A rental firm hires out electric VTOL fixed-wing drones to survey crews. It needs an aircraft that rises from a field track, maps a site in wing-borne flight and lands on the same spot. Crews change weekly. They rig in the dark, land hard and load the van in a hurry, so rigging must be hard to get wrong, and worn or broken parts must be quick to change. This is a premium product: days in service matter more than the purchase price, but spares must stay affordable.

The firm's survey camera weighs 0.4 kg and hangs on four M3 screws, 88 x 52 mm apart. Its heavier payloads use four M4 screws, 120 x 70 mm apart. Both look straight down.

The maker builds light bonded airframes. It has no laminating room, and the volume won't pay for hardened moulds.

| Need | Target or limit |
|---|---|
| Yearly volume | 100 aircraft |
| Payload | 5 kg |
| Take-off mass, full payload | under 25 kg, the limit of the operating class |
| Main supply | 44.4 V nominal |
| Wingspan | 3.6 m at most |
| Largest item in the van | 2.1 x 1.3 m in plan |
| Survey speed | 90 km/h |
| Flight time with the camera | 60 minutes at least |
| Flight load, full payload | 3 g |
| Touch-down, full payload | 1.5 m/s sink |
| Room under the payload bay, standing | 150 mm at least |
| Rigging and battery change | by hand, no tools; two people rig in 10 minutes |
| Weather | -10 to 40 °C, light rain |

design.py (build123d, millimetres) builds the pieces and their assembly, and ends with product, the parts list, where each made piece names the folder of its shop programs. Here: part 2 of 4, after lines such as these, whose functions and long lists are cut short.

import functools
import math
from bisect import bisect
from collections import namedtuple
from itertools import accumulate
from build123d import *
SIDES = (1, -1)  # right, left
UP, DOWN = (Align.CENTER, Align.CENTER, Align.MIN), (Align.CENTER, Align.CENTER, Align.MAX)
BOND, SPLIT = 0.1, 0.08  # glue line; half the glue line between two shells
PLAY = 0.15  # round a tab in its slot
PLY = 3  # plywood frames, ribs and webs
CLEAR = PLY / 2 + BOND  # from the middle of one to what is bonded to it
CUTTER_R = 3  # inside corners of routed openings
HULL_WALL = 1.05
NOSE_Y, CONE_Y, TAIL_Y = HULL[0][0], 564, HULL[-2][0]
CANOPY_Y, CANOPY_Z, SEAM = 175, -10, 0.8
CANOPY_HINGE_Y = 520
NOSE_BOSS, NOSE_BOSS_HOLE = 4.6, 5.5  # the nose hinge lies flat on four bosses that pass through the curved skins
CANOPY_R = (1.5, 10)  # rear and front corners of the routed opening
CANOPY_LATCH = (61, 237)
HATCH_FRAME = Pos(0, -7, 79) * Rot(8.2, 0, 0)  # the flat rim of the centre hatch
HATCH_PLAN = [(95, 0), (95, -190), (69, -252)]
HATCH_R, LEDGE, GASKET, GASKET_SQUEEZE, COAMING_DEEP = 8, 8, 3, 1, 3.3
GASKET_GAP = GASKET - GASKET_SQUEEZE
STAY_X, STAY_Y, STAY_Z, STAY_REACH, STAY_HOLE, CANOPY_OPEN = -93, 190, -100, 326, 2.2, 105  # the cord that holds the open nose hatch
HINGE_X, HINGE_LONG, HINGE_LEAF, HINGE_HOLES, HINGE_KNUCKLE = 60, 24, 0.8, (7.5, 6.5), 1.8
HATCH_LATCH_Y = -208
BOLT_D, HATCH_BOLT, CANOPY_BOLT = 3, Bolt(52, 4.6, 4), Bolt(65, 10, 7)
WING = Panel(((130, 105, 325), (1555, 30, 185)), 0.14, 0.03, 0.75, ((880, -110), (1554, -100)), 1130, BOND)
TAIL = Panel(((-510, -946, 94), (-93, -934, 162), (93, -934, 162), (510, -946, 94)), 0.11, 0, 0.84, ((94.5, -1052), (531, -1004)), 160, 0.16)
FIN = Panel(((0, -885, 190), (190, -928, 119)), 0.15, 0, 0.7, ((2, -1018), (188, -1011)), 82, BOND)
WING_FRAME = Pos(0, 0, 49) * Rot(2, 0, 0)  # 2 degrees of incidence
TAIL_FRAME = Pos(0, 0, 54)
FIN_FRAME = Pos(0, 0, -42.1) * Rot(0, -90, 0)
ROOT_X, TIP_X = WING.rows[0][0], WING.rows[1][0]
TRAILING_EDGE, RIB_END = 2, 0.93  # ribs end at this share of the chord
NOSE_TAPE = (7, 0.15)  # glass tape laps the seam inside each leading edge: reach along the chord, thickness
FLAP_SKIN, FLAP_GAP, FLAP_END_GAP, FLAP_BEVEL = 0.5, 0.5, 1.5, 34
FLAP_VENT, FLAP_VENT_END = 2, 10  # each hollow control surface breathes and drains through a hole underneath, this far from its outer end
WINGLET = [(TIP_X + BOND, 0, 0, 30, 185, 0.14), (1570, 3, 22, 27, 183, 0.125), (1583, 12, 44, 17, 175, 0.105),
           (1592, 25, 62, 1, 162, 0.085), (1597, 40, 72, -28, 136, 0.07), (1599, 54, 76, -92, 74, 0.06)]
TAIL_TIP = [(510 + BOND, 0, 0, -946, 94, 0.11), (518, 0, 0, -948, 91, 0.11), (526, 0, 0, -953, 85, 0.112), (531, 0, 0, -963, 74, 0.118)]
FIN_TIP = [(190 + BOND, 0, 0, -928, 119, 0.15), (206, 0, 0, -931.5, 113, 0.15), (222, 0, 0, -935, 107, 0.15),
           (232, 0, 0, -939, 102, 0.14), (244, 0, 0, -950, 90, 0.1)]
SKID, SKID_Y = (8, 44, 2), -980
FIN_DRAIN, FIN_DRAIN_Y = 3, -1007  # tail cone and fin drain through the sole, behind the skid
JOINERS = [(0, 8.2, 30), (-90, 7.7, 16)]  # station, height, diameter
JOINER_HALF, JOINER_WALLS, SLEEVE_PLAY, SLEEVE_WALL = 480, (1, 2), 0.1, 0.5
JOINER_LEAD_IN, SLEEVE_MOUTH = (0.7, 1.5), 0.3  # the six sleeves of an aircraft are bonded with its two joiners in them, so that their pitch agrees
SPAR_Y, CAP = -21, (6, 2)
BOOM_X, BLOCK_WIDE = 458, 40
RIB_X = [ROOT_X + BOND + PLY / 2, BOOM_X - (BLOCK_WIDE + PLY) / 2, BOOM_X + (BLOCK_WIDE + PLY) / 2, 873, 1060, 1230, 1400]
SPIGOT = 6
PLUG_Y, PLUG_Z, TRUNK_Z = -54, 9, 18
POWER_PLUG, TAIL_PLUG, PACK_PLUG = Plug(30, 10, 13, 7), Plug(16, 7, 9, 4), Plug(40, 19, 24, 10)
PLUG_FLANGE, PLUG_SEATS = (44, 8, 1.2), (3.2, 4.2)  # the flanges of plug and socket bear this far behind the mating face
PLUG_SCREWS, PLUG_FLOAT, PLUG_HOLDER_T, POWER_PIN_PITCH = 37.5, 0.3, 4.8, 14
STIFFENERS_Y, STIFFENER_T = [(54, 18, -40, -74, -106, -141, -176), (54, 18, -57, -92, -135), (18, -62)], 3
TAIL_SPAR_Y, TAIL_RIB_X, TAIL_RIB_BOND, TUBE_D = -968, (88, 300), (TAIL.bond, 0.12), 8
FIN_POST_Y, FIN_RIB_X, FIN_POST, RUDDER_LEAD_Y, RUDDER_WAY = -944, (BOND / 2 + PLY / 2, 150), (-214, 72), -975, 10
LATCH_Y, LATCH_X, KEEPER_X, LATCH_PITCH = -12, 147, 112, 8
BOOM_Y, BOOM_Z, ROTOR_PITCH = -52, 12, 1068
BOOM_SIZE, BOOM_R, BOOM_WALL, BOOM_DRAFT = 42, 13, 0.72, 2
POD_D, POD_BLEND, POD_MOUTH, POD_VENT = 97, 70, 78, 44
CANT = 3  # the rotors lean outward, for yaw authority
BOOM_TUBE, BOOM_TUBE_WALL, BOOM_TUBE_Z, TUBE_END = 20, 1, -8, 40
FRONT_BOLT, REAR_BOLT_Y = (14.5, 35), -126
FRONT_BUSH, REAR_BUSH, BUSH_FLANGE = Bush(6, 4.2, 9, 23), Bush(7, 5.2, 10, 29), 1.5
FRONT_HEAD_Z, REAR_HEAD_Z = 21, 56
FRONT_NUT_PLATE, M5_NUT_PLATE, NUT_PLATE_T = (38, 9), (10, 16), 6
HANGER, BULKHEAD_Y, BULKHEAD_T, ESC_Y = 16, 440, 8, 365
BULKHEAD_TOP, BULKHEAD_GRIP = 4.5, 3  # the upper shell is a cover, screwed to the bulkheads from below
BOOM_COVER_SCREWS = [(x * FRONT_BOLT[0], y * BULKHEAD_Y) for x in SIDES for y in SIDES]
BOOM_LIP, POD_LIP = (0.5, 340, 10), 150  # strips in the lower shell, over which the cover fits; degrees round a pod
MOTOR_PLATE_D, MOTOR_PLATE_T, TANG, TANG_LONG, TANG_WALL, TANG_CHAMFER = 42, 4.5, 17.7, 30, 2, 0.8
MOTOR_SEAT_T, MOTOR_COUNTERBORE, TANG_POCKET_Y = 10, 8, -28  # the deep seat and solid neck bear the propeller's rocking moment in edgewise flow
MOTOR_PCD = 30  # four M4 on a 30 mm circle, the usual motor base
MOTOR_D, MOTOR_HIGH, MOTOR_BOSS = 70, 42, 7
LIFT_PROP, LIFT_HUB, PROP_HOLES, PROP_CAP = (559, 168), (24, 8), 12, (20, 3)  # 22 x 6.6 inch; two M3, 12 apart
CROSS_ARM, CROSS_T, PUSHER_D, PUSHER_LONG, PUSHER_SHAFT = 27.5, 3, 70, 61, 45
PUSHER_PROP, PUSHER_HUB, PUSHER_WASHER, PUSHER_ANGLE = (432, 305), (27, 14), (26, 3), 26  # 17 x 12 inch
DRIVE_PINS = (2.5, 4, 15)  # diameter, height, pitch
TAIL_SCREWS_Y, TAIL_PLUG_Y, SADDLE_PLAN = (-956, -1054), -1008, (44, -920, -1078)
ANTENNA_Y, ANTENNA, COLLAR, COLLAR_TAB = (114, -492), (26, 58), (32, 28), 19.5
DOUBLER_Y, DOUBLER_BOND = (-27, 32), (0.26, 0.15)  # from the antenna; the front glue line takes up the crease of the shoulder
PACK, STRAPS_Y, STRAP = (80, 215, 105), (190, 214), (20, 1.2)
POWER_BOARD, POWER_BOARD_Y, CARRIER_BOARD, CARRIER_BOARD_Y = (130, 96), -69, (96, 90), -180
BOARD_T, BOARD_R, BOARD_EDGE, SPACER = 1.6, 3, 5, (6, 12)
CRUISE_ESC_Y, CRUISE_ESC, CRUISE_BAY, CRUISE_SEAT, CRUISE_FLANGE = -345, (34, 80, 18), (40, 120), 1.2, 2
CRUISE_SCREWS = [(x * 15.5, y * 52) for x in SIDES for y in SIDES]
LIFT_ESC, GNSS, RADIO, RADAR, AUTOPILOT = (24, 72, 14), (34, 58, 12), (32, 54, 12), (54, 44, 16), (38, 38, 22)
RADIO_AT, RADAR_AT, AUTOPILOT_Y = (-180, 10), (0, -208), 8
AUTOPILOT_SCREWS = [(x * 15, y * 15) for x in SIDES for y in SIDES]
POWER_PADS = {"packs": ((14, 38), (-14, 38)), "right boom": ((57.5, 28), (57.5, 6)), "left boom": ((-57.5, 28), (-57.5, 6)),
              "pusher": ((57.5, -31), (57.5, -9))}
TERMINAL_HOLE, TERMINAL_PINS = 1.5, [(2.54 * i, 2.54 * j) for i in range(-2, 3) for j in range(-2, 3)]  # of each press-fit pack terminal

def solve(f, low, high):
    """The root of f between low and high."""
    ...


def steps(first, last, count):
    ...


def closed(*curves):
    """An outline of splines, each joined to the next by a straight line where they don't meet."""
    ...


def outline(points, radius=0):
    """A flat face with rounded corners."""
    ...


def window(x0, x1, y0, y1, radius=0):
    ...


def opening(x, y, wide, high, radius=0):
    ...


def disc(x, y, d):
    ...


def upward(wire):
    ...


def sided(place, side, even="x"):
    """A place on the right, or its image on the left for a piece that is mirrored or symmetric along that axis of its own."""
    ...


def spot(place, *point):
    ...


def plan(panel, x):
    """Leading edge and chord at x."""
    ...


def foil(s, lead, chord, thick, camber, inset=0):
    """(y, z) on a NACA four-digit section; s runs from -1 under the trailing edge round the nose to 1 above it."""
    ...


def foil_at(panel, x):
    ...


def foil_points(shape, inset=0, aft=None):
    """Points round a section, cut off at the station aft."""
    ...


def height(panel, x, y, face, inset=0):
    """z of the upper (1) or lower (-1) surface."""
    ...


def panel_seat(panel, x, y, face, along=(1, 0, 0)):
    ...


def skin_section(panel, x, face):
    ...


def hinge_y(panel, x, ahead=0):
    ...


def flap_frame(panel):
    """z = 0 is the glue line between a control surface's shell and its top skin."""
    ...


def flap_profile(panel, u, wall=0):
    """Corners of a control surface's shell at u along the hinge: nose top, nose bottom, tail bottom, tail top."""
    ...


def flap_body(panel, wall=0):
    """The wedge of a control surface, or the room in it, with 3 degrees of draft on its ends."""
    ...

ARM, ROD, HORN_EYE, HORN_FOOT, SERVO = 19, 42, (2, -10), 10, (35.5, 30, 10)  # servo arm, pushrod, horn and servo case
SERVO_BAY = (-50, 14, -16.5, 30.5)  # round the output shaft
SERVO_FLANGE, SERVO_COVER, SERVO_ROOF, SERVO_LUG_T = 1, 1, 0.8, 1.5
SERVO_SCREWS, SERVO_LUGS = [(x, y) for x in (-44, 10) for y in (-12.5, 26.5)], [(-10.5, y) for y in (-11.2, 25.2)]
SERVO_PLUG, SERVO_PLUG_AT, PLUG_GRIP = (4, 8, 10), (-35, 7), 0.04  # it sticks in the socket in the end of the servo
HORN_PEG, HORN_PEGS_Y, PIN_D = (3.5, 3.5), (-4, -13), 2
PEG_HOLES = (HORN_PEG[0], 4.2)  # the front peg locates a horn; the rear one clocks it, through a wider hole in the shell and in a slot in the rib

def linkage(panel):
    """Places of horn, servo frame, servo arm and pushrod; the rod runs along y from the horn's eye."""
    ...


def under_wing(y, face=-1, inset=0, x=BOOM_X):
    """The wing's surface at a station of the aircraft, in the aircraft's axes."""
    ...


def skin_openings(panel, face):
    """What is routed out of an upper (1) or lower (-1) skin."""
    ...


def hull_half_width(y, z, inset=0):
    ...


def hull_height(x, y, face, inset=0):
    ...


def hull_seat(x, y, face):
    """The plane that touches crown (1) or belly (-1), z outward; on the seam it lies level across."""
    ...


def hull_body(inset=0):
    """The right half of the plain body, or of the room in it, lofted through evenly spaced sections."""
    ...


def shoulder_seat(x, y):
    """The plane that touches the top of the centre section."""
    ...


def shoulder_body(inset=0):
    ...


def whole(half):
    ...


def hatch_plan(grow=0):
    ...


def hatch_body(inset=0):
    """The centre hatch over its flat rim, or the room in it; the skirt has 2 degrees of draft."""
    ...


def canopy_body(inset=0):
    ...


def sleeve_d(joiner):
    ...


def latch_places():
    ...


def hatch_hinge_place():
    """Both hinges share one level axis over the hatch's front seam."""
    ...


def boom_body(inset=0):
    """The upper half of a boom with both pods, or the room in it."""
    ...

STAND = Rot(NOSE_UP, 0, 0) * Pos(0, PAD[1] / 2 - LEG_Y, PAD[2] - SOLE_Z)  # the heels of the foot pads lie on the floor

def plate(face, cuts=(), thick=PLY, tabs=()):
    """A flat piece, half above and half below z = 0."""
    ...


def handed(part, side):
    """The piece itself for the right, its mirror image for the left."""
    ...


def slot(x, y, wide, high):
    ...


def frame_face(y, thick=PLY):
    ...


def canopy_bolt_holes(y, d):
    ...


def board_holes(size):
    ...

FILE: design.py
def make_antenna_doubler(y):  # spreads a knock over the skin and bridges its seam
    seat = hull_seat(0, y, 1)
    with BuildPart() as doubler:
        add(whole((seat * Solid.extrude(window(-35, 35, *DOUBLER_Y, 16), (0, 0, -4.5)) & hull_body(HULL_WALL + DOUBLER_BOND[ANTENNA_Y.index(y)])).solid()))
        with Locations(seat):
            Cylinder(6 + PLAY, 20, mode=Mode.SUBTRACT)
        with Locations(seat * Pos(0, -COLLAR_TAB)):
            Cylinder(0.9, 20, mode=Mode.SUBTRACT)
    return doubler.part


def cruise_place():
    """The seat of the pusher's controller: z out of the belly, y aft."""
    return hull_seat(0, CRUISE_ESC_Y, -1) * Pos(0, 0, CRUISE_SEAT)


def make_controller_frame():  # bonded into the belly
    wide, long = CRUISE_BAY
    flange = Solid.extrude(opening(0, 0, wide + 10, long + 12, 8), (0, 0, -6)).split(Plane.YZ.offset(-1))
    with BuildPart() as frame:
        add(whole((flange - cruise_place().inverse() * hull_body(-BOND)).solid()))
        extrude(opening(0, 0, wide - 1, long - 1, CUTTER_R), -8.5)
        extrude([opening(0, 0, CRUISE_ESC[0] + 1, CRUISE_ESC[1] + 1, 3)] + [disc(x, y, 1.8) for x, y in CRUISE_SCREWS], -10, mode=Mode.SUBTRACT)
        extrude(opening(0, 0, 24, long - 7, 3), -10, mode=Mode.SUBTRACT)  # the leads at both ends pass with the controller
    return frame.part


def make_cross_mount():
    with BuildPart() as cross:
        with BuildSketch() as shape:
            for angle in (45, -45):
                SlotCenterToCenter(2 * CROSS_ARM * math.sqrt(2), 13, rotation=angle)
            fillet(shape.vertices().sort_by_distance((0, 0))[:4], 6)
            Circle(5, mode=Mode.SUBTRACT)
            with PolarLocations(MOTOR_PCD / 2, 4, 45):
                Circle(2.25, mode=Mode.SUBTRACT)
            with GridLocations(2 * CROSS_ARM, 2 * CROSS_ARM, 2, 2):
                Circle(2.25, mode=Mode.SUBTRACT)
        extrude(amount=CROSS_T)
    return cross.part


def turned_disc(d, high, bore, edge):
    with BuildPart() as piece:
        with BuildSketch(Plane.XZ):
            Polygon((bore / 2, 0), (d / 2, 0), (d / 2, high - edge), (d / 2 - edge, high), (bore / 2, high), align=None)
        revolve()
    return piece.part


def make_pusher_washer():
    return turned_disc(*PUSHER_WASHER, 6.2, 1)


def make_board_spacer():  # tapped M3 through
    return turned_disc(*SPACER, 3, 0.3)


def make_bush(bush):
    with BuildPart() as piece:
        add(turned_disc(bush.d, bush.long, bush.bore, 0.4))
        Cylinder(bush.flange / 2, BUSH_FLANGE, align=UP)
        Hole(bush.bore / 2)
    return piece.part


def make_nut_plate(size, thread, *holes_x):  # tapped
    return plate(opening(0, 0, *size, 1.5), [disc(x, 0, thread) for x in holes_x], NUT_PLATE_T)


def make_board(size):
    with BuildPart() as board:
        with BuildSketch():
            RectangleRounded(*size, BOARD_R)
            with Locations(board_holes(size)):
                Circle(1.6, mode=Mode.SUBTRACT)
            if size == CARRIER_BOARD:
                with Locations((0, AUTOPILOT_Y)), Locations(AUTOPILOT_SCREWS):
                    Circle(1.35, mode=Mode.SUBTRACT)
            else:
                with Locations(*POWER_PADS["packs"]), Locations(TERMINAL_PINS):
                    Circle(TERMINAL_HOLE / 2, mode=Mode.SUBTRACT)
        extrude(amount=BOARD_T)
    return board.part


# ---------------------------------------------------------------- hatches

def make_nose_hatch():
    with BuildPart() as hatch:
        add(canopy_body())
        add(canopy_body(HULL_WALL), mode=Mode.SUBTRACT)
        split(bisect_by=Plane.XY.offset(CANOPY_Z + SEAM / 2))
        split(bisect_by=Plane.ZX.offset(CANOPY_Y + SEAM))
        split(bisect_by=Plane.ZX.offset(CANOPY_HINGE_Y - SEAM), keep=Keep.BOTTOM)
        extrude(canopy_openings(), 100, both=True, mode=Mode.SUBTRACT)
    return hatch.part


@functools.cache
def nose_waterline(z, rear):
    """The inside of the nose at height z, from the station rear forward."""
    inset = HULL_WALL + 1.5 * BOND
    front = solve(lambda y: hull_height(10, y, 1, inset) - z, 400, CONE_Y)
    edge = [(hull_half_width(y, z, inset), y) for y in (front + 4 - t * t for t in steps(math.sqrt(front + 4 - rear), 2, 16))]
    curves = [Edge.make_spline([Vector(side * x, y) for x, y in edge]) for side in SIDES]
    return upward(Wire(curves + [Edge.make_line((-x, y), (x, y)) for x, y in (edge[0], edge[-1])]))


def rim_opening():
    edge = [(96, CANOPY_Y - 10), (94, 305), (85.5, 398), (60, 470), (34, CANOPY_HINGE_Y - 15)]
    return outline(edge + [(-x, y) for x, y in edge[::-1]], 6)


def make_nose_sill():
    return plate(nose_waterline(CANOPY_Z - GASKET_GAP, CANOPY_Y), [rim_opening()])


def make_sill_gasket():
    return plate(upward(rim_opening().outer_wire().offset_2d(4)), [rim_opening(), window(-120, 120, 0, CANOPY_Y + GASKET)], GASKET)


def make_nose_hatch_rim():
    rear = CANOPY_Y + GASKET_GAP + PLY
    ear = window(-120, STAY_X + 5, rear - 10, STAY_Y + 10, 5)
    return plate(nose_waterline(CANOPY_Z + PLY, rear), [(rim_opening() - ear).face(), disc(STAY_X, STAY_Y, STAY_HOLE), window(-80, 80, CANOPY_HINGE_Y - 7, NOSE_Y)])


def canopy_arch(y, thick):
    arch = outline([(96, -30), (88, 22), (58, 44), (28, 60), (-28, 60), (-58, 44), (-88, 22), (-96, -30)], 12)
    return plate(frame_face(y, thick), [window(-120, 120, -170, CANOPY_Z), arch] + canopy_bolt_holes(y, BOLT_D + 0.8), thick)


def make_nose_hatch_former():
    return canopy_arch(CANOPY_Y + GASKET_GAP + PLY / 2, PLY)


def make_arch_gasket():  # keeps rain off the pack plugs
    return canopy_arch(CANOPY_Y + GASKET / 2, GASKET)


def nose_screw_places(leaf):
    """On the fuselage's leaf (1) or the hatch's (-1)."""
    return [hull_seat(0, CANOPY_HINGE_Y, 1) * Pos(way * HINGE_HOLES[0], leaf * HINGE_HOLES[1], HINGE_LEAF) for way in SIDES]


def nose_boss_holes(leaf):
    return [disc(*tuple(spot(place, 0, 0, -HINGE_LEAF - HULL_WALL))[:2], NOSE_BOSS_HOLE) for place in nose_screw_places(leaf)]


def make_nose_hinge_block(leaf):  # bonded under the skin
    blank = hull_seat(0, CANOPY_HINGE_Y, 1) * Solid.extrude(opening(0, leaf * HINGE_HOLES[1], HINGE_LONG, 9, 2), (0, 0, -7))
    with BuildPart() as block:
        add(whole((blank & hull_body(HULL_WALL + BOND)).solid()))
        with Locations(nose_screw_places(leaf)):
            with Locations((0, 0, -HINGE_LEAF)):
                Cylinder(NOSE_BOSS / 2, 4, align=DOWN)
            Cylinder(0.9, 30, mode=Mode.SUBTRACT)
    return block.part


def latch_slot(bolt):
    """For a bolt's knob, which slides forward to open."""
    return window(-2.05, 2.05, -3, bolt.throw + 4, 2)


def canopy_openings():
    holes = nose_boss_holes(-1)
    a, b = (Vector(hull_half_width(y, z), y) for y, z in ((CANOPY_HINGE_Y - CANOPY_R[1], CANOPY_Z), (CANOPY_HINGE_Y, CANOPY_Z + CANOPY_R[1])))
    corner = [2 * a - b, 2 * b - a, 2 * b - a + Vector(0, 9), 2 * a - b + Vector(0, 9)]
    holes += [outline([(side * p.X, p.Y) for p in corner], CUTTER_R) for side in SIDES]
    return holes + [Pos(side * CANOPY_LATCH[0], CANOPY_LATCH[1]) * latch_slot(CANOPY_BOLT) for side in SIDES]


def hinge_screw_places(leaf):
    """On the fuselage's leaves (1) or the hatch's (-1)."""
    return [sided(hatch_hinge_place(), side) * Pos(way * HINGE_HOLES[0], leaf * HINGE_HOLES[1], HINGE_LEAF) for side in SIDES for way in SIDES]


def hatch_bolt_place():
    return shoulder_seat(0, HATCH_LATCH_Y - 18) * Pos(0, 18, 0.05)


def hatch_openings():
    inward = HATCH_FRAME.inverse()
    holes = [disc(*tuple(spot(inward * place, 0, 0, -1.5))[:2], 3) for place in hinge_screw_places(-1)]
    return holes + [Pos(0, (inward * hatch_bolt_place()).position.Y) * latch_slot(HATCH_BOLT)]


def hatch_bolt_line():
    """z along the bolt, from its tip, in the hatch's axes."""
    return HATCH_FRAME.inverse() * hatch_bolt_place() * Pos(0, -HATCH_BOLT.long, -HATCH_BOLT.deep) * Rot(-90, 0, 0)


def make_centre_hatch():
    with BuildPart() as hatch:
        add(hatch_body())
        add(hatch_body(HULL_WALL), mode=Mode.SUBTRACT)
        split(bisect_by=Plane.XY)
        extrude(hatch_openings(), 30, mode=Mode.SUBTRACT)
        with Locations(hatch_bolt_line()):
            Cylinder(1.75, 16, mode=Mode.SUBTRACT)
    return hatch.part


def under_deck(solid):
    """What of a solid, in the hatch's axes, lies under the skin of the centre section's right half."""
    return (solid & (HATCH_FRAME.inverse() * shoulder_body(HULL_WALL + BOND))).solid()


def make_hatch_coaming():
    with BuildPart() as blank:
        with BuildSketch(Plane.XY.offset(-COAMING_DEEP)):
            add(hatch_plan(3))
            add([opening(side * HINGE_X, 4, HINGE_LONG + 2, 14, 3) for side in SIDES])
            add(opening(0, HATCH_PLAN[-1][1] - 2, 20, 8, 3))
        extrude(amount=30)
    with BuildPart() as coaming:
        add(whole(under_deck(blank.part)))
        extrude(Pos(0, 0, -GASKET_GAP) * hatch_plan(), 30, mode=Mode.SUBTRACT)
        extrude(hatch_plan(1 - LEDGE), -10, mode=Mode.SUBTRACT)
        with Locations([HATCH_FRAME.inverse() * place for place in hinge_screw_places(1)]):
            Cylinder(0.9, 30, mode=Mode.SUBTRACT)
        with Locations(hatch_bolt_line()):
            Cylinder(1.7, 16, mode=Mode.SUBTRACT)
    return coaming.part


def make_hatch_gasket():
    return plate(hatch_plan(-0.3), [hatch_plan(-6)], GASKET)


def make_hinge_rail():  # bonded under the hatch's front edge
    with BuildPart() as rail:
        add(whole(under_deck(Solid.extrude(Pos(0, 0, 0.6) * window(-HINGE_X - 13, HINGE_X + 13, -12, -2.5, 2), (0, 0, 20)))))
        with Locations([HATCH_FRAME.inverse() * place for place in hinge_screw_places(-1)]):
            Cylinder(0.9, 30, mode=Mode.SUBTRACT)
    return rail.part


# ---------------------------------------------------------------- wing, tailplane and fin

@functools.cache
def right_skin(panel, face):
    xs = [r[0] for r in TAIL.rows] if panel is TAIL else steps(panel.rows[0][0] + BOND, panel.rows[1][0], 6 if panel is WING else 2)
    with BuildPart() as skin:
        loft([skin_section(panel, x, face) for x in xs], ruled=True)
        extrude(skin_openings(panel, face), 50, both=True, mode=Mode.SUBTRACT)
    return skin.part


def make_skin(panel, face, side=1):
    return handed(right_skin(panel, face), side)


def rib_face(panel, x, aft=None, thick=PLY):
    """A section (y, z) that fits inside the skins; beside a control surface it ends on the rear web."""
    lead, chord = plan(panel, x)
    if aft is None:
        aft = hinge_y(panel, x + thick / 2, FLAP_GAP + PLY) if x + thick > panel.hinge[0][0] else lead - RIB_END * chord
    slim = panel._replace(thick=panel.thick - 10 * (panel.bond - BOND) / chord)  # a wider glue line takes up more scatter of the skin's free side
    return upward(closed(foil_points(foil_at(slim, x + thick / 2), panel.skin + panel.bond, aft)))


def nose_layer(panel, x, outer, inner, reach):
    """A section (y, z) round the leading edge, between two depths under the outside."""
    shape = foil_at(panel, x)
    return upward(closed(foil_points(shape, outer, shape[0] - reach), foil_points(shape, inner, shape[0] - reach)[::-1]))


def tape_relief(panel, x):
    return nose_layer(panel, x + PLY / 2, -1, panel.skin + panel.bond + NOSE_TAPE[1] + BOND / 2, NOSE_TAPE[0] + 0.5)


def make_nose_tape(panel, side=1):
    end, outer = panel.rows[-1][0] - SPIGOT - BOND, panel.skin + panel.bond
    xs = [-end, *(row[0] for row in TAIL.rows[1:3]), end] if panel is TAIL else [panel.rows[0][0] + BOND, end]
    with BuildPart() as tape:
        loft([Plane.YZ.offset(x) * nose_layer(panel, x, outer, outer + NOSE_TAPE[1], NOSE_TAPE[0]) for x in xs], ruled=True)
    return handed(tape.part, side)


def make_stiffener(bay, number):
    y, (inner, outer) = STIFFENERS_Y[bay][number], RIB_X[bay + (bay > 0):][:2]
    start = ROOT_X + POWER_PLUG.deep + 1 if not bay and abs(y - PLUG_Y) < PLUG_FLANGE[0] / 2 else inner + CLEAR

    def edge(face):
        return [(x, face * min(face * height(WING, x, y + way * STIFFENER_T / 2, face, WING.skin + BOND / 2) for way in SIDES)) for x in steps(start, outer - CLEAR, 4)]
    return plate(upward(closed(edge(-1), edge(1)[::-1])), thick=STIFFENER_T)


def cap_z(x, face):
    """The outer face of a spar cap."""
    return face * min(face * height(WING, x, SPAR_Y + way * CAP[0] / 2, face, WING.skin + BOND / 2) for way in SIDES)


def spar_edge(face, deep):
    return [(x, cap_z(x, face) - face * deep) for x in steps(ROOT_X + BOND, TIP_X - SPIGOT - 1, 9)]


def lap_z(x):
    return (cap_z(x, 1) + cap_z(x, -1)) / 2


def plug_way():
    return opening(PLUG_Y, PLUG_Z, PLUG_FLANGE[0] + 1, POWER_PLUG.wide + 1, 3)


def make_wing_rib(number):  # halved over the spar
    x = RIB_X[number]
    lead, chord = plan(WING, x)

    def lightening(y, long):
        top, bottom = (face * min(face * height(WING, x, y + way * long / 2.6, face) for way in SIDES) for face in SIDES)
        high = min(top - bottom - 12, long)
        return opening(y, (top + bottom) / 2, long, high, high / 2 - 0.5)

    cuts = [window(SPAR_Y - (PLY + PLAY) / 2, SPAR_Y + (PLY + PLAY) / 2, -30, lap_z(x)), tape_relief(WING, x)]
    cuts += [opening(SPAR_Y, cap_z(x, face) + face * (5 - CAP[1] - BOND), CAP[0] + PLAY, 10) for face in SIDES]
    cuts += [disc(y, z, sleeve_d(d) + PLAY) for y, z, d in JOINERS if x < JOINER_HALF]
    if abs(x - BOOM_X) < BLOCK_WIDE:  # solid, to lead the rotors' thrust into the joiners
        cuts.append(opening(PLUG_Y - 2, TRUNK_Z - 0.5, 28, 8, 3.5))
    elif number:
        cuts += [lightening(PLUG_Y - 12, 36), lightening((lead + SPAR_Y) / 2 - 2, 0.15 * chord)]
    else:
        cuts += [plug_way(), lightening(56, 36), lightening(-126, 34)]
    return plate(rib_face(WING, x), cuts)


def make_plug_holder():  # bonded behind a rib; plug or socket is screwed to it from outside
    holes = [disc(way * PLUG_SCREWS / 2, 0, 1.8) for way in SIDES]
    return plate(opening(0, 0, PLUG_FLANGE[0] + 5, POWER_PLUG.wide + 8, 3), [opening(0, 0, POWER_PLUG.long + 1, POWER_PLUG.wide + 1, 1.5)] + holes, PLUG_HOLDER_T)


def make_sleeve_saddle():  # bonds the main sleeve to the spar's web
    web = SPAR_Y + PLY / 2 - JOINERS[0][0]
    return plate(window(web, -11.5, -12, 12), [disc(0, 0, sleeve_d(JOINERS[0][2]) + PLAY)], BLOCK_WIDE - 1)


def make_shoulder_rib():
    face = upward(closed(foil_points(foil_at(WING, ROOT_X), HULL_WALL + 1.2, -165)))
    cuts = [disc(y, z, sleeve_d(d) + PLAY) for y, z, d in JOINERS] + [plug_way(), opening(54, 6, 44, 22, 10)]
    return plate(face, cuts)


def make_spar_web():
    cuts = [window(x - (PLY + PLAY) / 2, x + (PLY + PLAY) / 2, lap_z(x), 50) for x in RIB_X]
    return plate(upward(closed(spar_edge(-1, CAP[1]), spar_edge(1, CAP[1])[::-1])), cuts)


def make_spar_cap(face):  # pultruded strip
    return plate(upward(closed(spar_edge(face, 0), spar_edge(face, CAP[1])[::-1])), thick=CAP[0])


def web_frame(panel):
    """The rear web stands upright just ahead of the hinge: x along it, y up."""
    a, b = (Vector(x, hinge_y(panel, x, FLAP_GAP + PLY / 2), 0) for x, _ in panel.hinge)
    return Plane(a, x_dir=b - a, z_dir=(b - a).cross(Vector(0, 0, 1))).location


def make_rear_web(panel):
    def edge(face):
        behind = [(u, spot(web_frame(panel), u, 0, PLY / 2)) for u in steps(-1, panel.rows[-1][0] - panel.hinge[0][0] - 0.5, 5)]
        return [(u, height(panel, p.X, p.Y, face, panel.skin + panel.bond)) for u, p in behind]
    return plate(upward(closed(edge(-1), edge(1)[::-1])))


def make_tail_rib(number):
    x = TAIL_RIB_X[number]
    cuts = [disc(TAIL_SPAR_Y, 0, TUBE_D + PLAY), opening(TAIL_PLUG_Y + 6, 0, 26, 6, 2.5), tape_relief(TAIL, x)]
    return plate(rib_face(TAIL._replace(bond=TAIL_RIB_BOND[number]), x), cuts)


def make_fin_rib(number):
    x = FIN_RIB_X[number]
    return plate(rib_face(FIN, x), [disc(FIN_POST_Y, 0, TUBE_D + PLAY), disc(RUDDER_LEAD_Y, 0, RUDDER_WAY), tape_relief(FIN, x)])


def servo_brace_frame(panel):
    return linkage(panel).seat * Plane.YZ.offset(SERVO_BAY[1] + CLEAR).location


def make_servo_brace(panel):  # ties the end of a servo frame to both skins and the rear web
    def point(u, v, way):
        return spot(servo_brace_frame(panel), u, v, way * PLY / 2)

    def outside(p, face):
        return face * (p.Z - height(panel, p.X, p.Y, face, panel.skin + panel.bond + BOND / 2 * (panel is TAIL)))

    def on_skin(u, face):
        return u, solve(lambda v: max(outside(point(u, v, way), face) for way in SIDES), -5, 40)

    def edge(face):
        v = on_skin(-30, face)[1]
        aft = solve(lambda u: point(u, v, 0).Y - hinge_y(panel, point(u, v, 0).X, FLAP_GAP + PLY + BOND / 4), -70, 0)
        return [on_skin(u, face) for u in steps(aft, SERVO_BAY[3] - 4, 7)]
    return plate(upward(closed(edge(-1), edge(1)[::-1])))


def tip_section(row, camber, shrink=0, reach=0.7):
    x, rise, roll, lead, chord, thick = row
    inner = (lead - 2.5 * shrink, chord - 16 * shrink, (thick * chord - 2 * shrink) / (chord - 16 * shrink), camber * chord / (chord - 16 * shrink))
    points = foil_points(inner, aft=lead - reach * chord if shrink else None)
    return Face(closed([spot(Pos(x, 0, rise) * Rot(0, -roll, 0), 0, y, z) for y, z in points]))


def spigot_face(panel):
    x = panel.rows[-1][0]
    return Plane.YZ.offset(x + BOND) * rib_face(panel, x, hinge_y(panel, x, FLAP_GAP + PLY + 0.5), 0)


def tip_room(rows, camber):
    """The hollow of a printed tip, open through its spigot."""
    mouth = tip_section(rows[0], camber, 2.8, 0.62)
    sections = [Pos(-SPIGOT - 1, 0, 0) * mouth, Pos(1, 0, 0) * mouth, *(tip_section(row, camber, 1.8) for row in rows[1:])]
    return Solid.make_loft([section.outer_wire() for section in sections], ruled=True)


@functools.cache
def right_winglet():
    with BuildPart() as tip:
        loft([tip_section(row, WING.camber) for row in WINGLET])
        extrude(spigot_face(WING), -SPIGOT)
        add(tip_room(WINGLET[:5], WING.camber), mode=Mode.SUBTRACT)
    return tip.part


def make_winglet(side):
    return handed(right_winglet(), side)


def make_tail_tip(side):
    x0, x1 = TAIL_TIP[0][0] - 1, TAIL_TIP[-1][0] + 1
    with BuildPart() as cap:
        loft([tip_section(row, 0) for row in TAIL_TIP])
        extrude(outline([(x0, hinge_y(TAIL, x0, FLAP_GAP)), (x1, hinge_y(TAIL, x1, FLAP_GAP)), (x1, -1100), (x0, -1100)]), 20, both=True, mode=Mode.SUBTRACT)
        extrude(spigot_face(TAIL), -SPIGOT)
    return handed(cap.part, side)


def skid_frame():
    """On the floor under the fin."""
    return STAND.inverse() * Pos(0, spot(STAND * FIN_FRAME, -FIN_TIP[-1][0], SKID_Y, 0).Y)


def make_fin_foot():  # takes the end of the post and keeps the rudder 45 mm off the ground; its sole lies level
    post = Plane.YZ.offset(FIN_POST[0]) * Pos(FIN_POST_Y, 0)
    room = tip_room(FIN_TIP[:4], 0).mirror(Plane.YZ) - Solid.extrude(Pos(14, 0, 0) * (post * disc(0, 0, TUBE_D + 8)), (-40, 0, 0))
    with BuildPart() as blank:
        loft([tip_section(row, 0) for row in FIN_TIP])
        extrude(spigot_face(FIN), -SPIGOT)
    with BuildPart() as foot:
        mirror(blank.part, about=Plane.YZ)
        split(bisect_by=Plane(FIN_FRAME.inverse() * skid_frame()).offset(SKID[2]))
        add(room.solids().sort_by(SortBy.VOLUME)[-1], mode=Mode.SUBTRACT)
        extrude(post * disc(0, 0, TUBE_D + 2 * BOND), 40, mode=Mode.SUBTRACT)
        extrude(Plane.YZ.offset(FIN_POST[0]) * disc(FIN_DRAIN_Y, 0, FIN_DRAIN), -40, mode=Mode.SUBTRACT)
    return foot.part


def make_tail_skid():  # wears, and is peeled off and renewed
    return plate(opening(0, 0, *SKID[:2], 3), thick=SKID[2])


def peg_places(panel):
    """Where a horn's pegs enter its control surface, in that surface's axes."""
    return [flap_frame(panel).inverse() * linkage(panel).horn * Pos(0, y) for y in HORN_PEGS_Y]

def vent_place(panel):
    """In the middle of a control surface's underside, with z inward, in that surface's axes."""
    _, nose, edge, _ = flap_profile(panel, panel.hinge[1][0] - panel.hinge[0][0] - FLAP_VENT_END)
    return Plane((nose + edge) / 2, x_dir=(1, 0, 0), z_dir=Vector(1, 0, 0).cross(nose - edge)).location


def flap_holes(panel):
    """Place and diameter of each hole in a control surface's shell."""
    return [*zip(peg_places(panel), PEG_HOLES), (vent_place(panel), FLAP_VENT)]


def make_flap_shell(panel, side):
    with BuildPart() as shell:
        add(flap_body(panel))
        add(flap_body(panel, FLAP_SKIN), mode=Mode.SUBTRACT)
        split(bisect_by=Plane.XY.offset(-BOND), keep=Keep.BOTTOM)
        for place, d in flap_holes(panel):
            with Locations(place):
                Cylinder(d / 2, 4, mode=Mode.SUBTRACT)
    return handed(shell.part, side)


def make_horn_rib(panel, side):  # ties shell and skin of a control surface together and takes the pegs of its horn
    u, (front, rear) = panel.servo_x - panel.hinge[0][0], peg_places(panel)
    with BuildPart() as block:
        add(flap_body(panel, FLAP_SKIN + BOND))
        with BuildSketch(Plane.XY.offset(-BOND)):
            add([opening(u, 0, HORN_FOOT, 2 * (6 - rear.position.Y)), opening(u, 0, 4, -1.5 * flap_profile(panel, u)[2].Y)])
        extrude(amount=-30, mode=Mode.INTERSECT)
        with Locations(front):
            Cylinder(PEG_HOLES[0] / 2, 60, mode=Mode.SUBTRACT)
        with BuildSketch(Plane(rear)):
            SlotOverall(PEG_HOLES[1], HORN_PEG[0], rotation=90)
        extrude(amount=30, both=True, mode=Mode.SUBTRACT)
    return handed(block.part, side)


def make_flap_skin(panel):
    top = flap_body(panel).split(Plane.XY, Keep.BOTTOM).faces().sort_by(Axis.Z)[-1]
    middle = top.center()
    return plate(outline(sorted(((v.X, v.Y) for v in top.vertices()), key=lambda p: math.atan2(p[1] - middle.Y, p[0] - middle.X))), thick=FLAP_SKIN)


def make_control_horn():
    y, z = HORN_EYE
    with BuildPart() as horn:
        with BuildSketch():
            add(window(-HORN_FOOT / 2, HORN_FOOT / 2, -20, 0, 2))
        extrude(amount=-1.2)
        with BuildSketch(Plane.YZ):
            Polygon((-18, -1), (y - 1.6, z - 2.5), (y + 2.7, z + 1.2), (-0.5, -1), align=None)
            with Locations(HORN_EYE):
                Circle(3)
                Circle(PIN_D / 2, mode=Mode.SUBTRACT)  # reamed
        extrude(amount=1, both=True)
        with Locations([(0, y) for y in HORN_PEGS_Y]):
            Cylinder(HORN_PEG[0] / 2 - BOND, HORN_PEG[1], align=UP)
        chamfer(horn.edges().group_by(Axis.Z)[-1], 0.4)
    return horn.part


def servo_plan(grow):
    x0, x1, y0, y1 = SERVO_BAY
    return window(x0 - grow, x1 + grow, y0 - grow, y1 + grow, CUTTER_R + grow)


def make_servo_frame(side):  # a tub, bonded into the lower skin, with two seats for the servo's lugs
    deep, seat = SERVO[2] + BOND, (SERVO[2] + SERVO_LUG_T) / 2
    with BuildPart() as frame:
        extrude(servo_plan(0), deep + SERVO_ROOF)
        extrude(servo_plan(3), -SERVO_FLANGE)
        with BuildSketch(Plane.XY.offset(-SERVO_FLANGE)):
            add([window(-38.2, -2.3, -8.2, 22.2), window(-2.4, 6, -15, 15), window(-48.8, -38, -8.2, 22.2)])
            add([window(-40, -15.5, -15.2, -9.4), window(-40, -15.5, 23.4, 29.2), window(7.2, 12.8, -8, 22), window(-5.5, 6, 23.4, 29.2), window(-1, 6, 16.2, 24)])
        extrude(amount=deep + SERVO_FLANGE, mode=Mode.SUBTRACT)
        extrude([Pos(0, 0, seat) * opening(x, y, 7.4, 7) for x, y in SERVO_LUGS], -deep, mode=Mode.SUBTRACT)
        extrude(Plane.YZ.offset(SERVO_BAY[0]) * opening(SERVO_PLUG_AT[1], SERVO[2] / 2, SERVO_PLUG[1] + 3, SERVO_PLUG[0] + 2, 1), 3, mode=Mode.SUBTRACT)
        with Locations(SERVO_SCREWS + SERVO_LUGS):
            Cylinder(0.9, 30, mode=Mode.SUBTRACT)
    return handed(frame.part, side)


def make_servo_cover():
    return plate(servo_plan(1), [window(0, 4, -15, 15, 1)] + [disc(x, y, 2.5) for x, y in SERVO_SCREWS], SERVO_COVER)


def latch_anchor(room, x0, x1, seat):
    """Fills between skin and main sleeve beside a rib, and takes two inserts; in the wing's axes."""
    y, z, d = JOINERS[0]
    with BuildPart() as block:
        with BuildSketch(Plane.YZ.offset(x0)):
            add(window(SPAR_Y + CAP[0] / 2 + 2 * BOND, y + 4, z + 12.4, 45))
            add(disc(y, z, sleeve_d(d) + 2 * BOND), mode=Mode.SUBTRACT)
        extrude(amount=x1 - x0)
        add(room, mode=Mode.INTERSECT)
        with Locations(WING_FRAME.inverse() * seat), GridLocations(LATCH_PITCH, 0, 2, 1):
            Cylinder(2, 16, mode=Mode.SUBTRACT)
    return block.part


def make_latch_block(side):  # leads the latch's pull into root rib and sleeve
    room = Solid.make_loft([Plane.YZ.offset(x) * closed(foil_points(foil_at(WING, x), WING.skin + BOND)) for x in (ROOT_X, BOOM_X)], ruled=True)
    return handed(latch_anchor(room, RIB_X[0] + CLEAR, LATCH_X + 10, latch_places()[0]), side)


SHOULDER_RIB_X = ROOT_X - HULL_WALL - BOND / 2 - PLY / 2


def make_keeper_block(side):  # bears on the shoulder rib
    room = WING_FRAME.inverse() * shoulder_body(HULL_WALL + BOND)
    return handed(latch_anchor(room, KEEPER_X - 9, SHOULDER_RIB_X - CLEAR, latch_places()[1]), side)


def wing_curve(y0, y1, face, inset, x):
    return [tuple(under_wing(y, face, inset, x))[1:] for y in steps(y0, y1, 9)]


def block_profile(y, long):
    inside = (WING.skin + BOND / 2, BOOM_X + BLOCK_WIDE / 2)
    return Plane.YZ * upward(closed(wing_curve(y - long / 2, y + long / 2, -1, *inside), wing_curve(y + long / 2, y - long / 2, 1, *inside)))


HANGER_TOP = BOOM_SIZE / 2 - BOOM_WALL - BOND  # in the boom
FRONT_NUT_Z, REAR_NUT_Z = FRONT_HEAD_Z + FRONT_BUSH.long + NUT_PLATE_T / 2, REAR_HEAD_Z - REAR_BUSH.long - NUT_PLATE_T / 2
PYLON_PLUG_Z = BOOM_Z + HANGER_TOP + PLUG_SEATS[0]


def make_front_boom_block():  # between the boom ribs, which shut its nut plate in
    x, y = FRONT_BOLT
    with BuildPart() as block:
        extrude(block_profile(y, 14), BLOCK_WIDE / 2, both=True)
        extrude(Plane.YZ * slot(y, FRONT_NUT_Z + PLAY / 2, FRONT_NUT_PLATE[1], NUT_PLATE_T), BLOCK_WIDE, both=True, mode=Mode.SUBTRACT)
        with Locations((x, y, 30), (-x, y, 30)):
            Cylinder(FRONT_BUSH.d / 2 + PLAY, 26, align=UP, mode=Mode.SUBTRACT)
        extrude(Plane.YZ * opening(y, 62, 10, 19, 3), BLOCK_WIDE, both=True, mode=Mode.SUBTRACT)
    return block.part


def plug_holes(y):
    return [opening(0, y, POWER_PLUG.wide + 1, POWER_PLUG.long + 1, 1.5)] + [disc(0, y + way * PLUG_SCREWS / 2, 1.8) for way in SIDES]


def make_rear_boom_block():  # takes the rear bush, and the boom's socket on two bars between the boom ribs
    seat, reach = PYLON_PLUG_Z + PLUG_SEATS[1], PLUG_FLANGE[0] / 2 + 3
    floor = wing_curve(REAR_BOLT_Y + 7, PLUG_Y + reach, -1, WING.skin + BOND, BOOM_X + BLOCK_WIDE / 2)
    top = seat + PLUG_HOLDER_T
    with BuildPart() as block:
        extrude(Plane.YZ * upward(closed(floor, [(floor[-1][0], top), (floor[0][0], top)])), BLOCK_WIDE / 2, both=True)
        bays = [(REAR_BOLT_Y, PLUG_Y - reach), (PLUG_Y - reach + 6, PLUG_Y + reach - 6)]
        extrude([window(side * 9, side * 30, *ys) for side in SIDES for ys in bays], 60, mode=Mode.SUBTRACT)
        extrude(block_profile(REAR_BOLT_Y, 16), BLOCK_WIDE / 2, both=True)
        with Locations((0, REAR_BOLT_Y, REAR_HEAD_Z + 12)):
            CounterBoreHole(REAR_BUSH.d / 2 + BOND, 5.25, 12 + BUSH_FLANGE)
        extrude(opening(0, PLUG_Y, POWER_PLUG.wide + 1, PLUG_FLANGE[0] + 1, 3), seat, mode=Mode.SUBTRACT)
        extrude(plug_holes(PLUG_Y), 60, mode=Mode.SUBTRACT)
        extrude([opening(side * 13, REAR_BOLT_Y, 9, 12, 2) for side in SIDES], 80, mode=Mode.SUBTRACT)
    return block.part


def make_tail_block():  # takes the squeeze of the two screws
    with BuildPart() as block:
        extrude(Plane.YZ * rib_face(TAIL, 0, TAIL_SCREWS_Y[1] - 12), 7, both=True)
        extrude([Plane.YZ * cut for cut in (disc(TAIL_SPAR_Y, 0, TUBE_D + 0.2), opening(TAIL_PLUG_Y + 6, 0.5, 46, 8, 3), opening(-1037, 0, 16, 6, 2))], 8, both=True, mode=Mode.SUBTRACT)
        extrude(Plane.YZ * tape_relief(TAIL, 0), 8, both=True, mode=Mode.SUBTRACT)
        extrude(slot(0, TAIL_PLUG_Y, TAIL_PLUG.wide, TAIL_PLUG.long), -12, mode=Mode.SUBTRACT)
        with Locations([(0, y) for y in TAIL_SCREWS_Y]):
            Cylinder(2.25, 30, mode=Mode.SUBTRACT)
    return block.part


TAIL_INSERT_Z, TAIL_PLUG_Z = 44.5, 45


def make_tail_saddle():  # beds the tailplane on the tail cone and takes the head of the fin post
    wide, front, rear = SADDLE_PLAN
    crown = [(x, hull_height(x, front, 1, -BOND)) for x in steps(0, wide / 2 + 2, 6)]
    with BuildPart() as saddle:
        with BuildSketch(Plane.XY.offset(38)) as shape:
            add(window(-wide / 2, wide / 2, rear, front))
            fillet(shape.vertices().group_by(Axis.Y)[-1], 20)
            add([opening(side * 14, -1012, 10, 116, 4) for side in SIDES], mode=Mode.SUBTRACT)
            add([opening(0, -980, 12, 26, 4), opening(0, -1033, 12, 22, 4), slot(0, TAIL_PLUG_Y, TAIL_PLUG.wide, TAIL_PLUG.long)], mode=Mode.SUBTRACT)
        extrude(amount=15)
        split(bisect_by=Plane((0, front, 43), z_dir=(0, 0.55, 1)), keep=Keep.BOTTOM)
        extrude(Plane.XZ * upward(closed([(-x, z) for x, z in crown[::-1]], crown, [(wide, 30), (-wide, 30)])), 1100, mode=Mode.SUBTRACT)
        extrude(Pos(0, 0, 18) * window(-7, 7, TAIL_SCREWS_Y[0] - 7, FIN_POST_Y + 7, 6.7), 28)
        with Locations((0, TAIL_SCREWS_Y[1], 33)):
            Cylinder(6, 12, align=UP)
        extrude(TAIL_FRAME * (Plane.YZ * upward(closed(foil_points(foil_at(TAIL, 0), -BOND / 2)))), wide, both=True, mode=Mode.SUBTRACT)
        with Locations([(0, y, 30) for y in TAIL_SCREWS_Y]):
            Cylinder(2.5, 30, align=UP, mode=Mode.SUBTRACT)
        with Locations((0, FIN_POST_Y, FIN_FRAME.position.Z + FIN_POST[1])):
            Cylinder(TUBE_D / 2 + BOND, 20, align=DOWN, mode=Mode.SUBTRACT)
    return saddle.part


def tail_screw_z(y):
    return height(TAIL, 0, y, 1) + 1.6


def make_tail_washer(number):  # levels the screw's seat on the curved skin
    y = TAIL_SCREWS_Y[number]
    with BuildPart() as washer:
        with Locations((0, y, tail_screw_z(y))):
            Cylinder(5.5, 5, align=DOWN)
            Hole(2.25)
        split(bisect_by=Plane(panel_seat(TAIL, 0, y, 1)))
    return washer.part


# ---------------------------------------------------------------- booms

def boom_openings(face):
    bolts = [disc(side * FRONT_BOLT[0], FRONT_BOLT[1] - BOOM_Y, FRONT_BUSH.d + 1 if face > 0 else 8) for side in SIDES]
    pods = [disc(0, end * ROTOR_PITCH / 2, POD_MOUTH if face > 0 else POD_VENT) for end in SIDES]
    if face > 0:
        return bolts + pods + [disc(0, REAR_BOLT_Y - BOOM_Y, REAR_BUSH.d + 1), opening(0, PLUG_Y - BOOM_Y, POWER_PLUG.wide + 2, PLUG_FLANGE[0] + 2, CUTTER_R)]
    bolts += [disc(x, y, 5) for x, y in BOOM_COVER_SCREWS]
    return bolts + pods + [opening(0, end * (ESC_Y - 60), 16, 40, 6) for end in SIDES]  # the controllers' air outlets


def make_boom_shell(face):
    with BuildPart() as shell:
        add(boom_body())
        add(boom_body(BOOM_WALL), mode=Mode.SUBTRACT)
        split(bisect_by=Plane.XY.offset(SPLIT))
        extrude(boom_openings(face), BOOM_SIZE, mode=Mode.SUBTRACT)
    return shell.part


def boom_section(inset):
    half = BOOM_SIZE / 2 - inset
    top = half * (1 - math.tan(math.radians(BOOM_DRAFT)))
    face = outline([(half, 0), (top, half), (-top, half), (-half, 0), (-top, -half), (top, -half)])
    return face.fillet_2d(BOOM_R - inset, [v for v in face.vertices() if abs(v.Y) > 1])


def tube_way():
    return Pos(0, BOOM_TUBE_Z) * Rot(0, 0, -CANT) * opening(0, 0, BOOM_TUBE + 2 * BOND, BOOM_TUBE + 2 * BOND)


def make_boom_bulkhead():
    with BuildPart() as bulkhead:
        add(plate(boom_section(BOOM_WALL + BOND), [tube_way(), window(-30, 30, BULKHEAD_TOP, 30)], BULKHEAD_T))
        with Locations([Pos(way * FRONT_BOLT[0], -BOOM_SIZE / 2) * Rot(90, 0, 0) for way in SIDES]):
            CounterBoreHole(1.3, 2.5, BOOM_SIZE / 2 + BULKHEAD_TOP - BULKHEAD_GRIP)
    return bulkhead.part


def make_boom_cover_rib():  # bonded in the upper shell; motor leads and cooling air pass under it
    with BuildPart() as rib:
        add(plate(boom_section(BOOM_WALL + BOND), [window(-30, 30, -30, BULKHEAD_TOP), window(-11, 11, -5, 16.5, 5)], BULKHEAD_T))
        with Locations([Pos(way * FRONT_BOLT[0], BULKHEAD_TOP) * Rot(90, 0, 0) for way in SIDES]):
            Hole(0.9, 8)
    return rib.part


LIP_INSET = BOOM_WALL + BOND + BOOM_LIP[2] / 2 * math.tan(math.radians(BOOM_DRAFT))


def make_boom_lip():
    with BuildPart() as lip:
        Box(*BOOM_LIP)
    return lip.part


def make_pod_lip():
    with BuildPart() as lip:
        section = Plane.XZ * opening(POD_D / 2 - LIP_INSET - BOOM_LIP[0] / 2, 0, BOOM_LIP[0], BOOM_LIP[2])
        revolve(Rot(0, 0, 90 - POD_LIP / 2) * section, revolution_arc=POD_LIP)
    return lip.part


def make_front_hanger(side):
    with BuildPart() as hanger:
        with BuildSketch(Plane.XZ):
            add(boom_section(BOOM_WALL + BOND))
            add([tube_way(), opening(0, 11, 18, 12, 3)], mode=Mode.SUBTRACT)
        extrude(amount=HANGER / 2, both=True)
        with Locations([(way * FRONT_BOLT[0], 0) for way in SIDES]):
            Cylinder(FRONT_BUSH.d / 2 + BOND, 50, mode=Mode.SUBTRACT)
        with Locations([(way * (FRONT_BOLT[0] + 2), 0, FRONT_HEAD_Z + BUSH_FLANGE - BOOM_Z) for way in SIDES]):
            Box(16, FRONT_BUSH.flange + 0.6, 40, align=DOWN, mode=Mode.SUBTRACT)
    return handed(hanger.part, side)


def make_rear_hanger(side):  # holds a nut plate, and the boom's plug on a bridge whose two cheeks are bonded to the tube
    reach, long = PLUG_Y - REAR_BOLT_Y, PLUG_FLANGE[0] + 2
    with BuildPart() as hanger:
        with BuildSketch(Plane.XZ):
            add(boom_section(BOOM_WALL + BOND))
            add([tube_way()] + [opening(way * 12, 10, 10, 10, 4) for way in SIDES] + [opening(way * 15, -5, 5, 13, 2) for way in SIDES], mode=Mode.SUBTRACT)
            add(slot(0, REAR_NUT_Z - BOOM_Z - PLAY / 2, M5_NUT_PLATE[0], NUT_PLATE_T), mode=Mode.SUBTRACT)
        extrude(amount=HANGER / 2, both=True)
        extrude(Pos(0, 0, HANGER_TOP) * window(-6, 6, 0, reach), -2.5)
        with BuildSketch(Plane.XZ.offset(-reach)):
            add(window(-9.5, 9.5, -5, HANGER_TOP, 2.5))
            add([tube_way(), window(-7.5, 7.5, -5, HANGER_TOP - 2.8, 1)], mode=Mode.SUBTRACT)
        extrude(amount=long / 2, both=True)
        with Locations((0, reach, HANGER_TOP)), GridLocations(0, PLUG_SCREWS, 1, 2):
            Cylinder(2.5, PLUG_HOLDER_T, align=DOWN)
        extrude(plug_holes(reach), 30, mode=Mode.SUBTRACT)
        with Locations((0, 0, HANGER_TOP)):
            Hole(REAR_BUSH.d / 2 + 0.25, 14)
    return handed(hanger.part, side)


def make_pylon():  # beds the boom under the wing
    wide, front, rear = 38, 62, -150
    top = wing_curve(rear, front, -1, -BOND / 2, BOOM_X - wide / 2)
    with BuildPart() as pylon:
        extrude(Plane.YZ * upward(closed(top, [(top[-1][0], 28), (top[0][0], 28)])), wide, both=True)
        with BuildSketch():
            add(window(-wide / 2, wide / 2, rear + 1, front - 1, 16))
            add([window(-14, 14, -114, -82, 5), window(-14, 14, -26, 24, 5), opening(0, PLUG_Y, 28, PLUG_FLANGE[0] + 2, 5)], mode=Mode.SUBTRACT)
            add([disc(0, REAR_BOLT_Y, REAR_BUSH.d + 0.5)] + [disc(way * FRONT_BOLT[0], FRONT_BOLT[1], FRONT_BUSH.d + 0.5) for way in SIDES], mode=Mode.SUBTRACT)
        extrude(amount=60, mode=Mode.INTERSECT)
        extrude(Plane.XZ * Pos(0, BOOM_Z) * boom_section(-BOND / 2), 200, both=True, mode=Mode.SUBTRACT)
    return pylon.part


def motor_plate_plan():
    with BuildSketch() as shape:
        Circle(MOTOR_PLATE_D / 2)
        add(window(-TANG / 2, TANG / 2, -TUBE_END - TANG_LONG, 0))
        fillet([v for v in shape.vertices() if -TUBE_END < v.Y < -1], 12)
        chamfer(shape.vertices().group_by(Axis.Y)[0], 1)
    return shape.face()


def motor_plate_pocket():
    return window(TANG_WALL - TANG / 2, TANG / 2 - TANG_WALL, -TUBE_END - TANG_LONG - 14, TANG_POCKET_Y, 6)


def make_motor_plate():  # its channel is bonded into the boom's tube; the motor stands on z = 0
    with BuildPart() as mount:
        extrude(motor_plate_plan(), -TANG)
        chamfer(mount.edges().filter_by(Plane.XY), TANG_CHAMFER)  # clears the round corners of the tube's bore
        extrude(Pos(0, 0, -MOTOR_SEAT_T) * opening(0, 0, 60, MOTOR_PLATE_D + 2), -TANG, mode=Mode.SUBTRACT)
        extrude(Pos(0, 0, -MOTOR_PLATE_T) * motor_plate_pocket(), -TANG, mode=Mode.SUBTRACT)
        Hole(6)
        with Locations(Pos(0, 0, -MOTOR_SEAT_T) * Rot(180, 0, 0)), PolarLocations(MOTOR_PCD / 2, 4, 45):
            CounterBoreHole(2.25, MOTOR_COUNTERBORE / 2, MOTOR_SEAT_T - MOTOR_PLATE_T)
    return mount.part


def make_propeller_cap():
    with BuildPart() as cap:
        add(turned_disc(*PROP_CAP, 4.2, 0.5))
        with GridLocations(PROP_HOLES, 0, 2, 1):
            Hole(1.7)
    return cap.part


# ---------------------------------------------------------------- bought parts

def make_tube(d, wall, long, lead_in=0, mouth=0):
    """Its ends are chamfered outside by lead_in or inside by mouth."""
    with BuildPart() as tube:
        Cylinder(d / 2, long)
        Hole(d / 2 - wall)
        if lead_in or mouth:
            chamfer(tube.edges().filter_by(GeomType.CIRCLE).group_by(SortBy.RADIUS)[-1 if lead_in else 0], lead_in or mouth)
    return tube.part


def make_sleeve(joiner, long):
    with BuildPart() as sleeve:
        Cylinder(sleeve_d(joiner) / 2, long, align=UP)
        Cylinder((joiner + SLEEVE_PLAY) / 2, JOINER_HALF + 0.2 - ROOT_X, align=UP, mode=Mode.SUBTRACT)
        chamfer(sleeve.edges().group_by(Axis.Z)[0].sort_by(SortBy.RADIUS)[0], SLEEVE_MOUTH)
    return sleeve.part


def make_insert(d, long):
    with BuildPart() as insert:
        Cylinder((d + 1) / 2, long, align=DOWN)
        Hole(d / 2)
    return insert.part


def make_ring(d, bore, high):
    with BuildPart() as ring:
        with BuildSketch():
            Circle(d / 2)
            Circle(bore / 2, mode=Mode.SUBTRACT)
        extrude(amount=high)
    return ring.part


def make_boom_tube():
    with BuildPart() as tube:
        with BuildSketch(Plane.XZ):
            RectangleRounded(BOOM_TUBE, BOOM_TUBE, 1.5)
            RectangleRounded(BOOM_TUBE - 2 * BOOM_TUBE_WALL, BOOM_TUBE - 2 * BOOM_TUBE_WALL, 1, mode=Mode.SUBTRACT)
        extrude(amount=ROTOR_PITCH / 2 - TUBE_END, both=True)
    return tube.part


def make_propeller(size, hub, rows, bore, hand, screws=0):
    """Two blades along x that pull toward +z; hand 1 turns counter-clockwise seen from there."""
    sections = []
    for share, chord, thick in rows:
        r = share * size[0] / 2
        pitch = math.degrees(math.atan2(size[1], 2 * math.pi * r)) * min(1, (share / 0.24) ** 1.6)
        place = Pos(r, 0, hub[1] / 2) * Rot(pitch, 0, 0)
        points = [foil(s, 0.48 * 500, 500, thick, 0.04 * (share > 0.15)) for s in steps(-1, 1, 13)]
        sections.append(Face(closed([spot(place, 0, y * chord / 500, z * chord / 500 + 0.25 * s * abs(s)) for (y, z), s in zip(points, steps(-1, 1, 13))])))
    with BuildPart() as propeller:
        blade = loft(sections)
        add(blade.rotate(Axis.Z, 180))
        Cylinder(hub[0] / 2 + 2, hub[1], align=UP, rotation=(0, 0, 90))
        with Locations((0, 0, hub[1]), (0, 0, -10)):
            Cylinder(hub[0] / 2, 10, align=UP, mode=Mode.SUBTRACT)
        Hole(bore / 2)
        if screws:
            with GridLocations(screws, 0, 2, 1):
                Hole(1.6)
        else:
            with Locations((0, 0, hub[1])), GridLocations(DRIVE_PINS[2], 0, 2, 1):
                Hole(DRIVE_PINS[0] / 2, DRIVE_PINS[1] + 1)
    return handed(propeller.part, hand)


# Outrunners: the carrier holds the wound stator and two bearings; bell, shaft and magnet ring turn round them.
Motor = namedtuple("Motor", "d stack bearings teeth poles")
LIFT_MOTOR, PUSHER_MOTOR = Motor(MOTOR_D, (12, 29), (2, 27), 24, 28), Motor(PUSHER_D, (10, 29), (2, 27), 24, 28)
SHAFT, BEARING = 8, (16, 5)  # 688


def make_motor_carrier(motor):
    with BuildPart() as carrier:
        with BuildSketch(Plane.XZ):
            Polygon((5.5, 0), (motor.d / 2 - 6, 0), (motor.d / 2 - 1, 4), (motor.d / 2 - 1, 7), (10.5, 7), (10.5, 32), (5.5, 32), align=None)
        revolve()
        with Locations((0, 0, motor.bearings[0] - BEARING[1]), (0, 0, motor.bearings[1])):
            Cylinder(BEARING[0] / 2, 2 * BEARING[1], align=UP, mode=Mode.SUBTRACT)
        with PolarLocations(MOTOR_PCD / 2, 4, 45):
            Cylinder(2, 7, align=UP, mode=Mode.SUBTRACT)
        with PolarLocations(24, 8, 22.5):
            Cylinder(4, 7, align=UP, mode=Mode.SUBTRACT)
        if motor is PUSHER_MOTOR:  # air inlets between the arms of the cross mount
            for angle in range(0, 360, 90):
                extrude(Rot(0, 0, angle) * (Plane.YZ.offset(22) * opening(0, 4, 14, 3.4, 1.5)), 14, mode=Mode.SUBTRACT)
    return carrier.part


def make_motor_stator(motor):
    tip = motor.d / 2 - 4.5
    with BuildPart() as stator:
        with BuildSketch(Plane.XY.offset(motor.stack[0])):
            Circle(19)
            with PolarLocations((tip + 17) / 2, motor.teeth):
                Rectangle(tip - 17.6, 100 / motor.teeth)
            Circle(10.5, mode=Mode.SUBTRACT)
        extrude(amount=motor.stack[1] - motor.stack[0])
    return stator.part


def make_magnet_ring(motor):
    with BuildPart() as ring:
        with BuildSketch(Plane.XY.offset(8)):
            Circle(motor.d / 2)
            Circle(motor.d / 2 - 1.6, mode=Mode.SUBTRACT)
        extrude(amount=24)
        with BuildSketch(Plane.XY.offset(motor.stack[0])):
            with PolarLocations(motor.d / 2 - 2.6, motor.poles):
                Rectangle(2.6, 150 / motor.poles)
        extrude(amount=motor.stack[1] - motor.stack[0])
    return ring.part


def make_lift_bell():
    r, top = MOTOR_D / 2, MOTOR_HIGH + MOTOR_BOSS
    with BuildPart() as bell:
        with BuildSketch(Plane.XZ):
            Polygon((0, 0.8), (5, 0.8), (5, 1.95), (SHAFT / 2 - 0.02, 1.95), (SHAFT / 2 - 0.02, 32.05), (5, 32.05), (5, 37), (r - 2, 36), (r - 2, 32), (r, 32), (r, MOTOR_HIGH - 2),
                    (r - 2, MOTOR_HIGH), (11, MOTOR_HIGH), (11, top), (2, top), (2, top + LIFT_HUB[1] + 2), (0, top + LIFT_HUB[1] + 2), align=None)
        revolve()
        with Locations((PROP_HOLES / 2, 0, top), (-PROP_HOLES / 2, 0, top)):
            Cylinder(1.5, 8, align=DOWN, mode=Mode.SUBTRACT)
    return bell.part


def make_pusher_bell():  # two pins drive the propeller; the thread is left-hand, so that its drag tightens the nut
    r, end = PUSHER_D / 2, PUSHER_LONG + PUSHER_SHAFT
    with BuildPart() as bell:
        with BuildSketch(Plane.XZ):
            Polygon((0, 0.8), (5, 0.8), (5, 1.95), (SHAFT / 2 - 0.02, 1.95), (SHAFT / 2 - 0.02, 32.05), (5, 32.05), (5, 40), (r - 7, 40), (r - 2, 32), (r, 32), (r, 33),
                    (r - 6, 43), (10.5, 43), (10.5, PUSHER_LONG), (3, PUSHER_LONG), (3, end - 0.6), (2.4, end), (0, end), align=None)
        revolve()
        for angle in range(0, 360, 30):
            extrude(Rot(0, 0, angle) * (Plane.YZ.offset(r - 10) * opening(0, 37, 12, 5, 2)), 12, mode=Mode.SUBTRACT)
        revolve(Plane.XZ * opening(10.5, 55, 2, 1.2), mode=Mode.SUBTRACT)  # the seam of the propeller driver
        with Locations((0, 0, 43)), PolarLocations(22, 2, 50):  # set screws in the end face and the rim
            Hole(1.5, 1.5)
        with PolarLocations(r, 2, 105), Locations(Pos(0, 0, 33.6) * Rot(0, 90, 0)):
            Cylinder(1.1, 2.4, mode=Mode.SUBTRACT)
        with Locations((0, 0, PUSHER_LONG)), PolarLocations(DRIVE_PINS[2] / 2, 2, -PUSHER_ANGLE):
            Cylinder(DRIVE_PINS[0] / 2 - 0.03, DRIVE_PINS[1], align=UP)
    return bell.part


def make_case(wide, long, high, radius=2, fins=0):
    """A plain unit standing on z = 0, with cooling fins along y on top."""
    with BuildPart() as case:
        with BuildSketch():
            RectangleRounded(wide, long, radius)
        extrude(amount=high)
        if fins:
            with Locations((0, 0, high)), GridLocations(wide / (fins + 1), 0, fins, 1):
                Box(2, long, 6, mode=Mode.SUBTRACT)
    return case.part


def make_pack():
    with BuildPart() as pack:
        add(make_case(*PACK, 5))
        with BuildSketch(Plane.YZ):  # a webbing loop to pull it by
            add(opening(PACK[1] / 2, 66, 8, 56, 3.5))
            add(opening(PACK[1] / 2, 66, 6, 54, 2.5), mode=Mode.SUBTRACT)
        extrude(amount=10, both=True)
    return pack.part


def make_autopilot():
    with BuildPart() as module:
        add(make_case(*AUTOPILOT, 4))
        extrude(opening(0, 0, 27, 8), 3.2, mode=Mode.SUBTRACT)  # its 80-pin socket lies in this recess
        with Locations(AUTOPILOT_SCREWS):
            Cylinder(1.25, 6, align=UP, mode=Mode.SUBTRACT)
    return module.part


def make_cruise_controller():
    """Its flanged heat sink lies outside the belly, toward +z."""
    with BuildPart() as unit:
        extrude(opening(0, 0, *CRUISE_ESC[:2], 3), -CRUISE_ESC[2])
        extrude(opening(0, 0, *CRUISE_BAY, 5), CRUISE_FLANGE)
        with Locations((0, 0, CRUISE_FLANGE)), GridLocations(4.4, 0, 7, 1):
            Box(1.6, 70, 3, align=UP)
        with Locations(CRUISE_SCREWS):
            Hole(1.25)
    return unit.part


SERVO_PLUG_FRAME = Pos(*SERVO_PLUG_AT) * Rot(0, -90, 0)


def make_servo_case():
    with BuildPart() as case:
        extrude(window(-2.5 - SERVO[0], -2.5, -8, SERVO[1] - 8), SERVO[2] / 2, both=True)
        with BuildSketch(), Locations(SERVO_LUGS):
            Rectangle(7, 6.6)
            Circle(1.15, mode=Mode.SUBTRACT)
        extrude(amount=SERVO_LUG_T / 2, both=True)
        extrude(SERVO_PLUG_FRAME * opening(0, 0, *[size - PLUG_GRIP for size in SERVO_PLUG[:2]], 1), SERVO_PLUG[2], mode=Mode.SUBTRACT)
        with Locations(Pos(-2.5, 0, 0) * Rot(0, 90, 0)):
            Cylinder(3.1, 8, mode=Mode.SUBTRACT)
    return case.part


def make_servo_arm():  # on a 25-tooth spline
    with BuildPart() as arm:
        with BuildSketch(Plane.YZ):
            Circle(4)
            Polygon((-3.4, 0), (-2.4, -ARM), (2.4, -ARM), (3.4, 0), align=None)
            with Locations((0, -ARM)):
                Circle(2.5)
                Circle(PIN_D / 2, mode=Mode.SUBTRACT)
        extrude(amount=1, both=True)
        with BuildSketch(Plane.YZ):
            Circle(2.95)
        extrude(amount=-8.4)
    return arm.part


CLEVIS_ROOT, CLEVIS_LONG, PUSHROD, PIN_THREAD = 9.5, 16, (2.5, 20), 1.6  # half a turn of a clevis trims a surface by half a degree
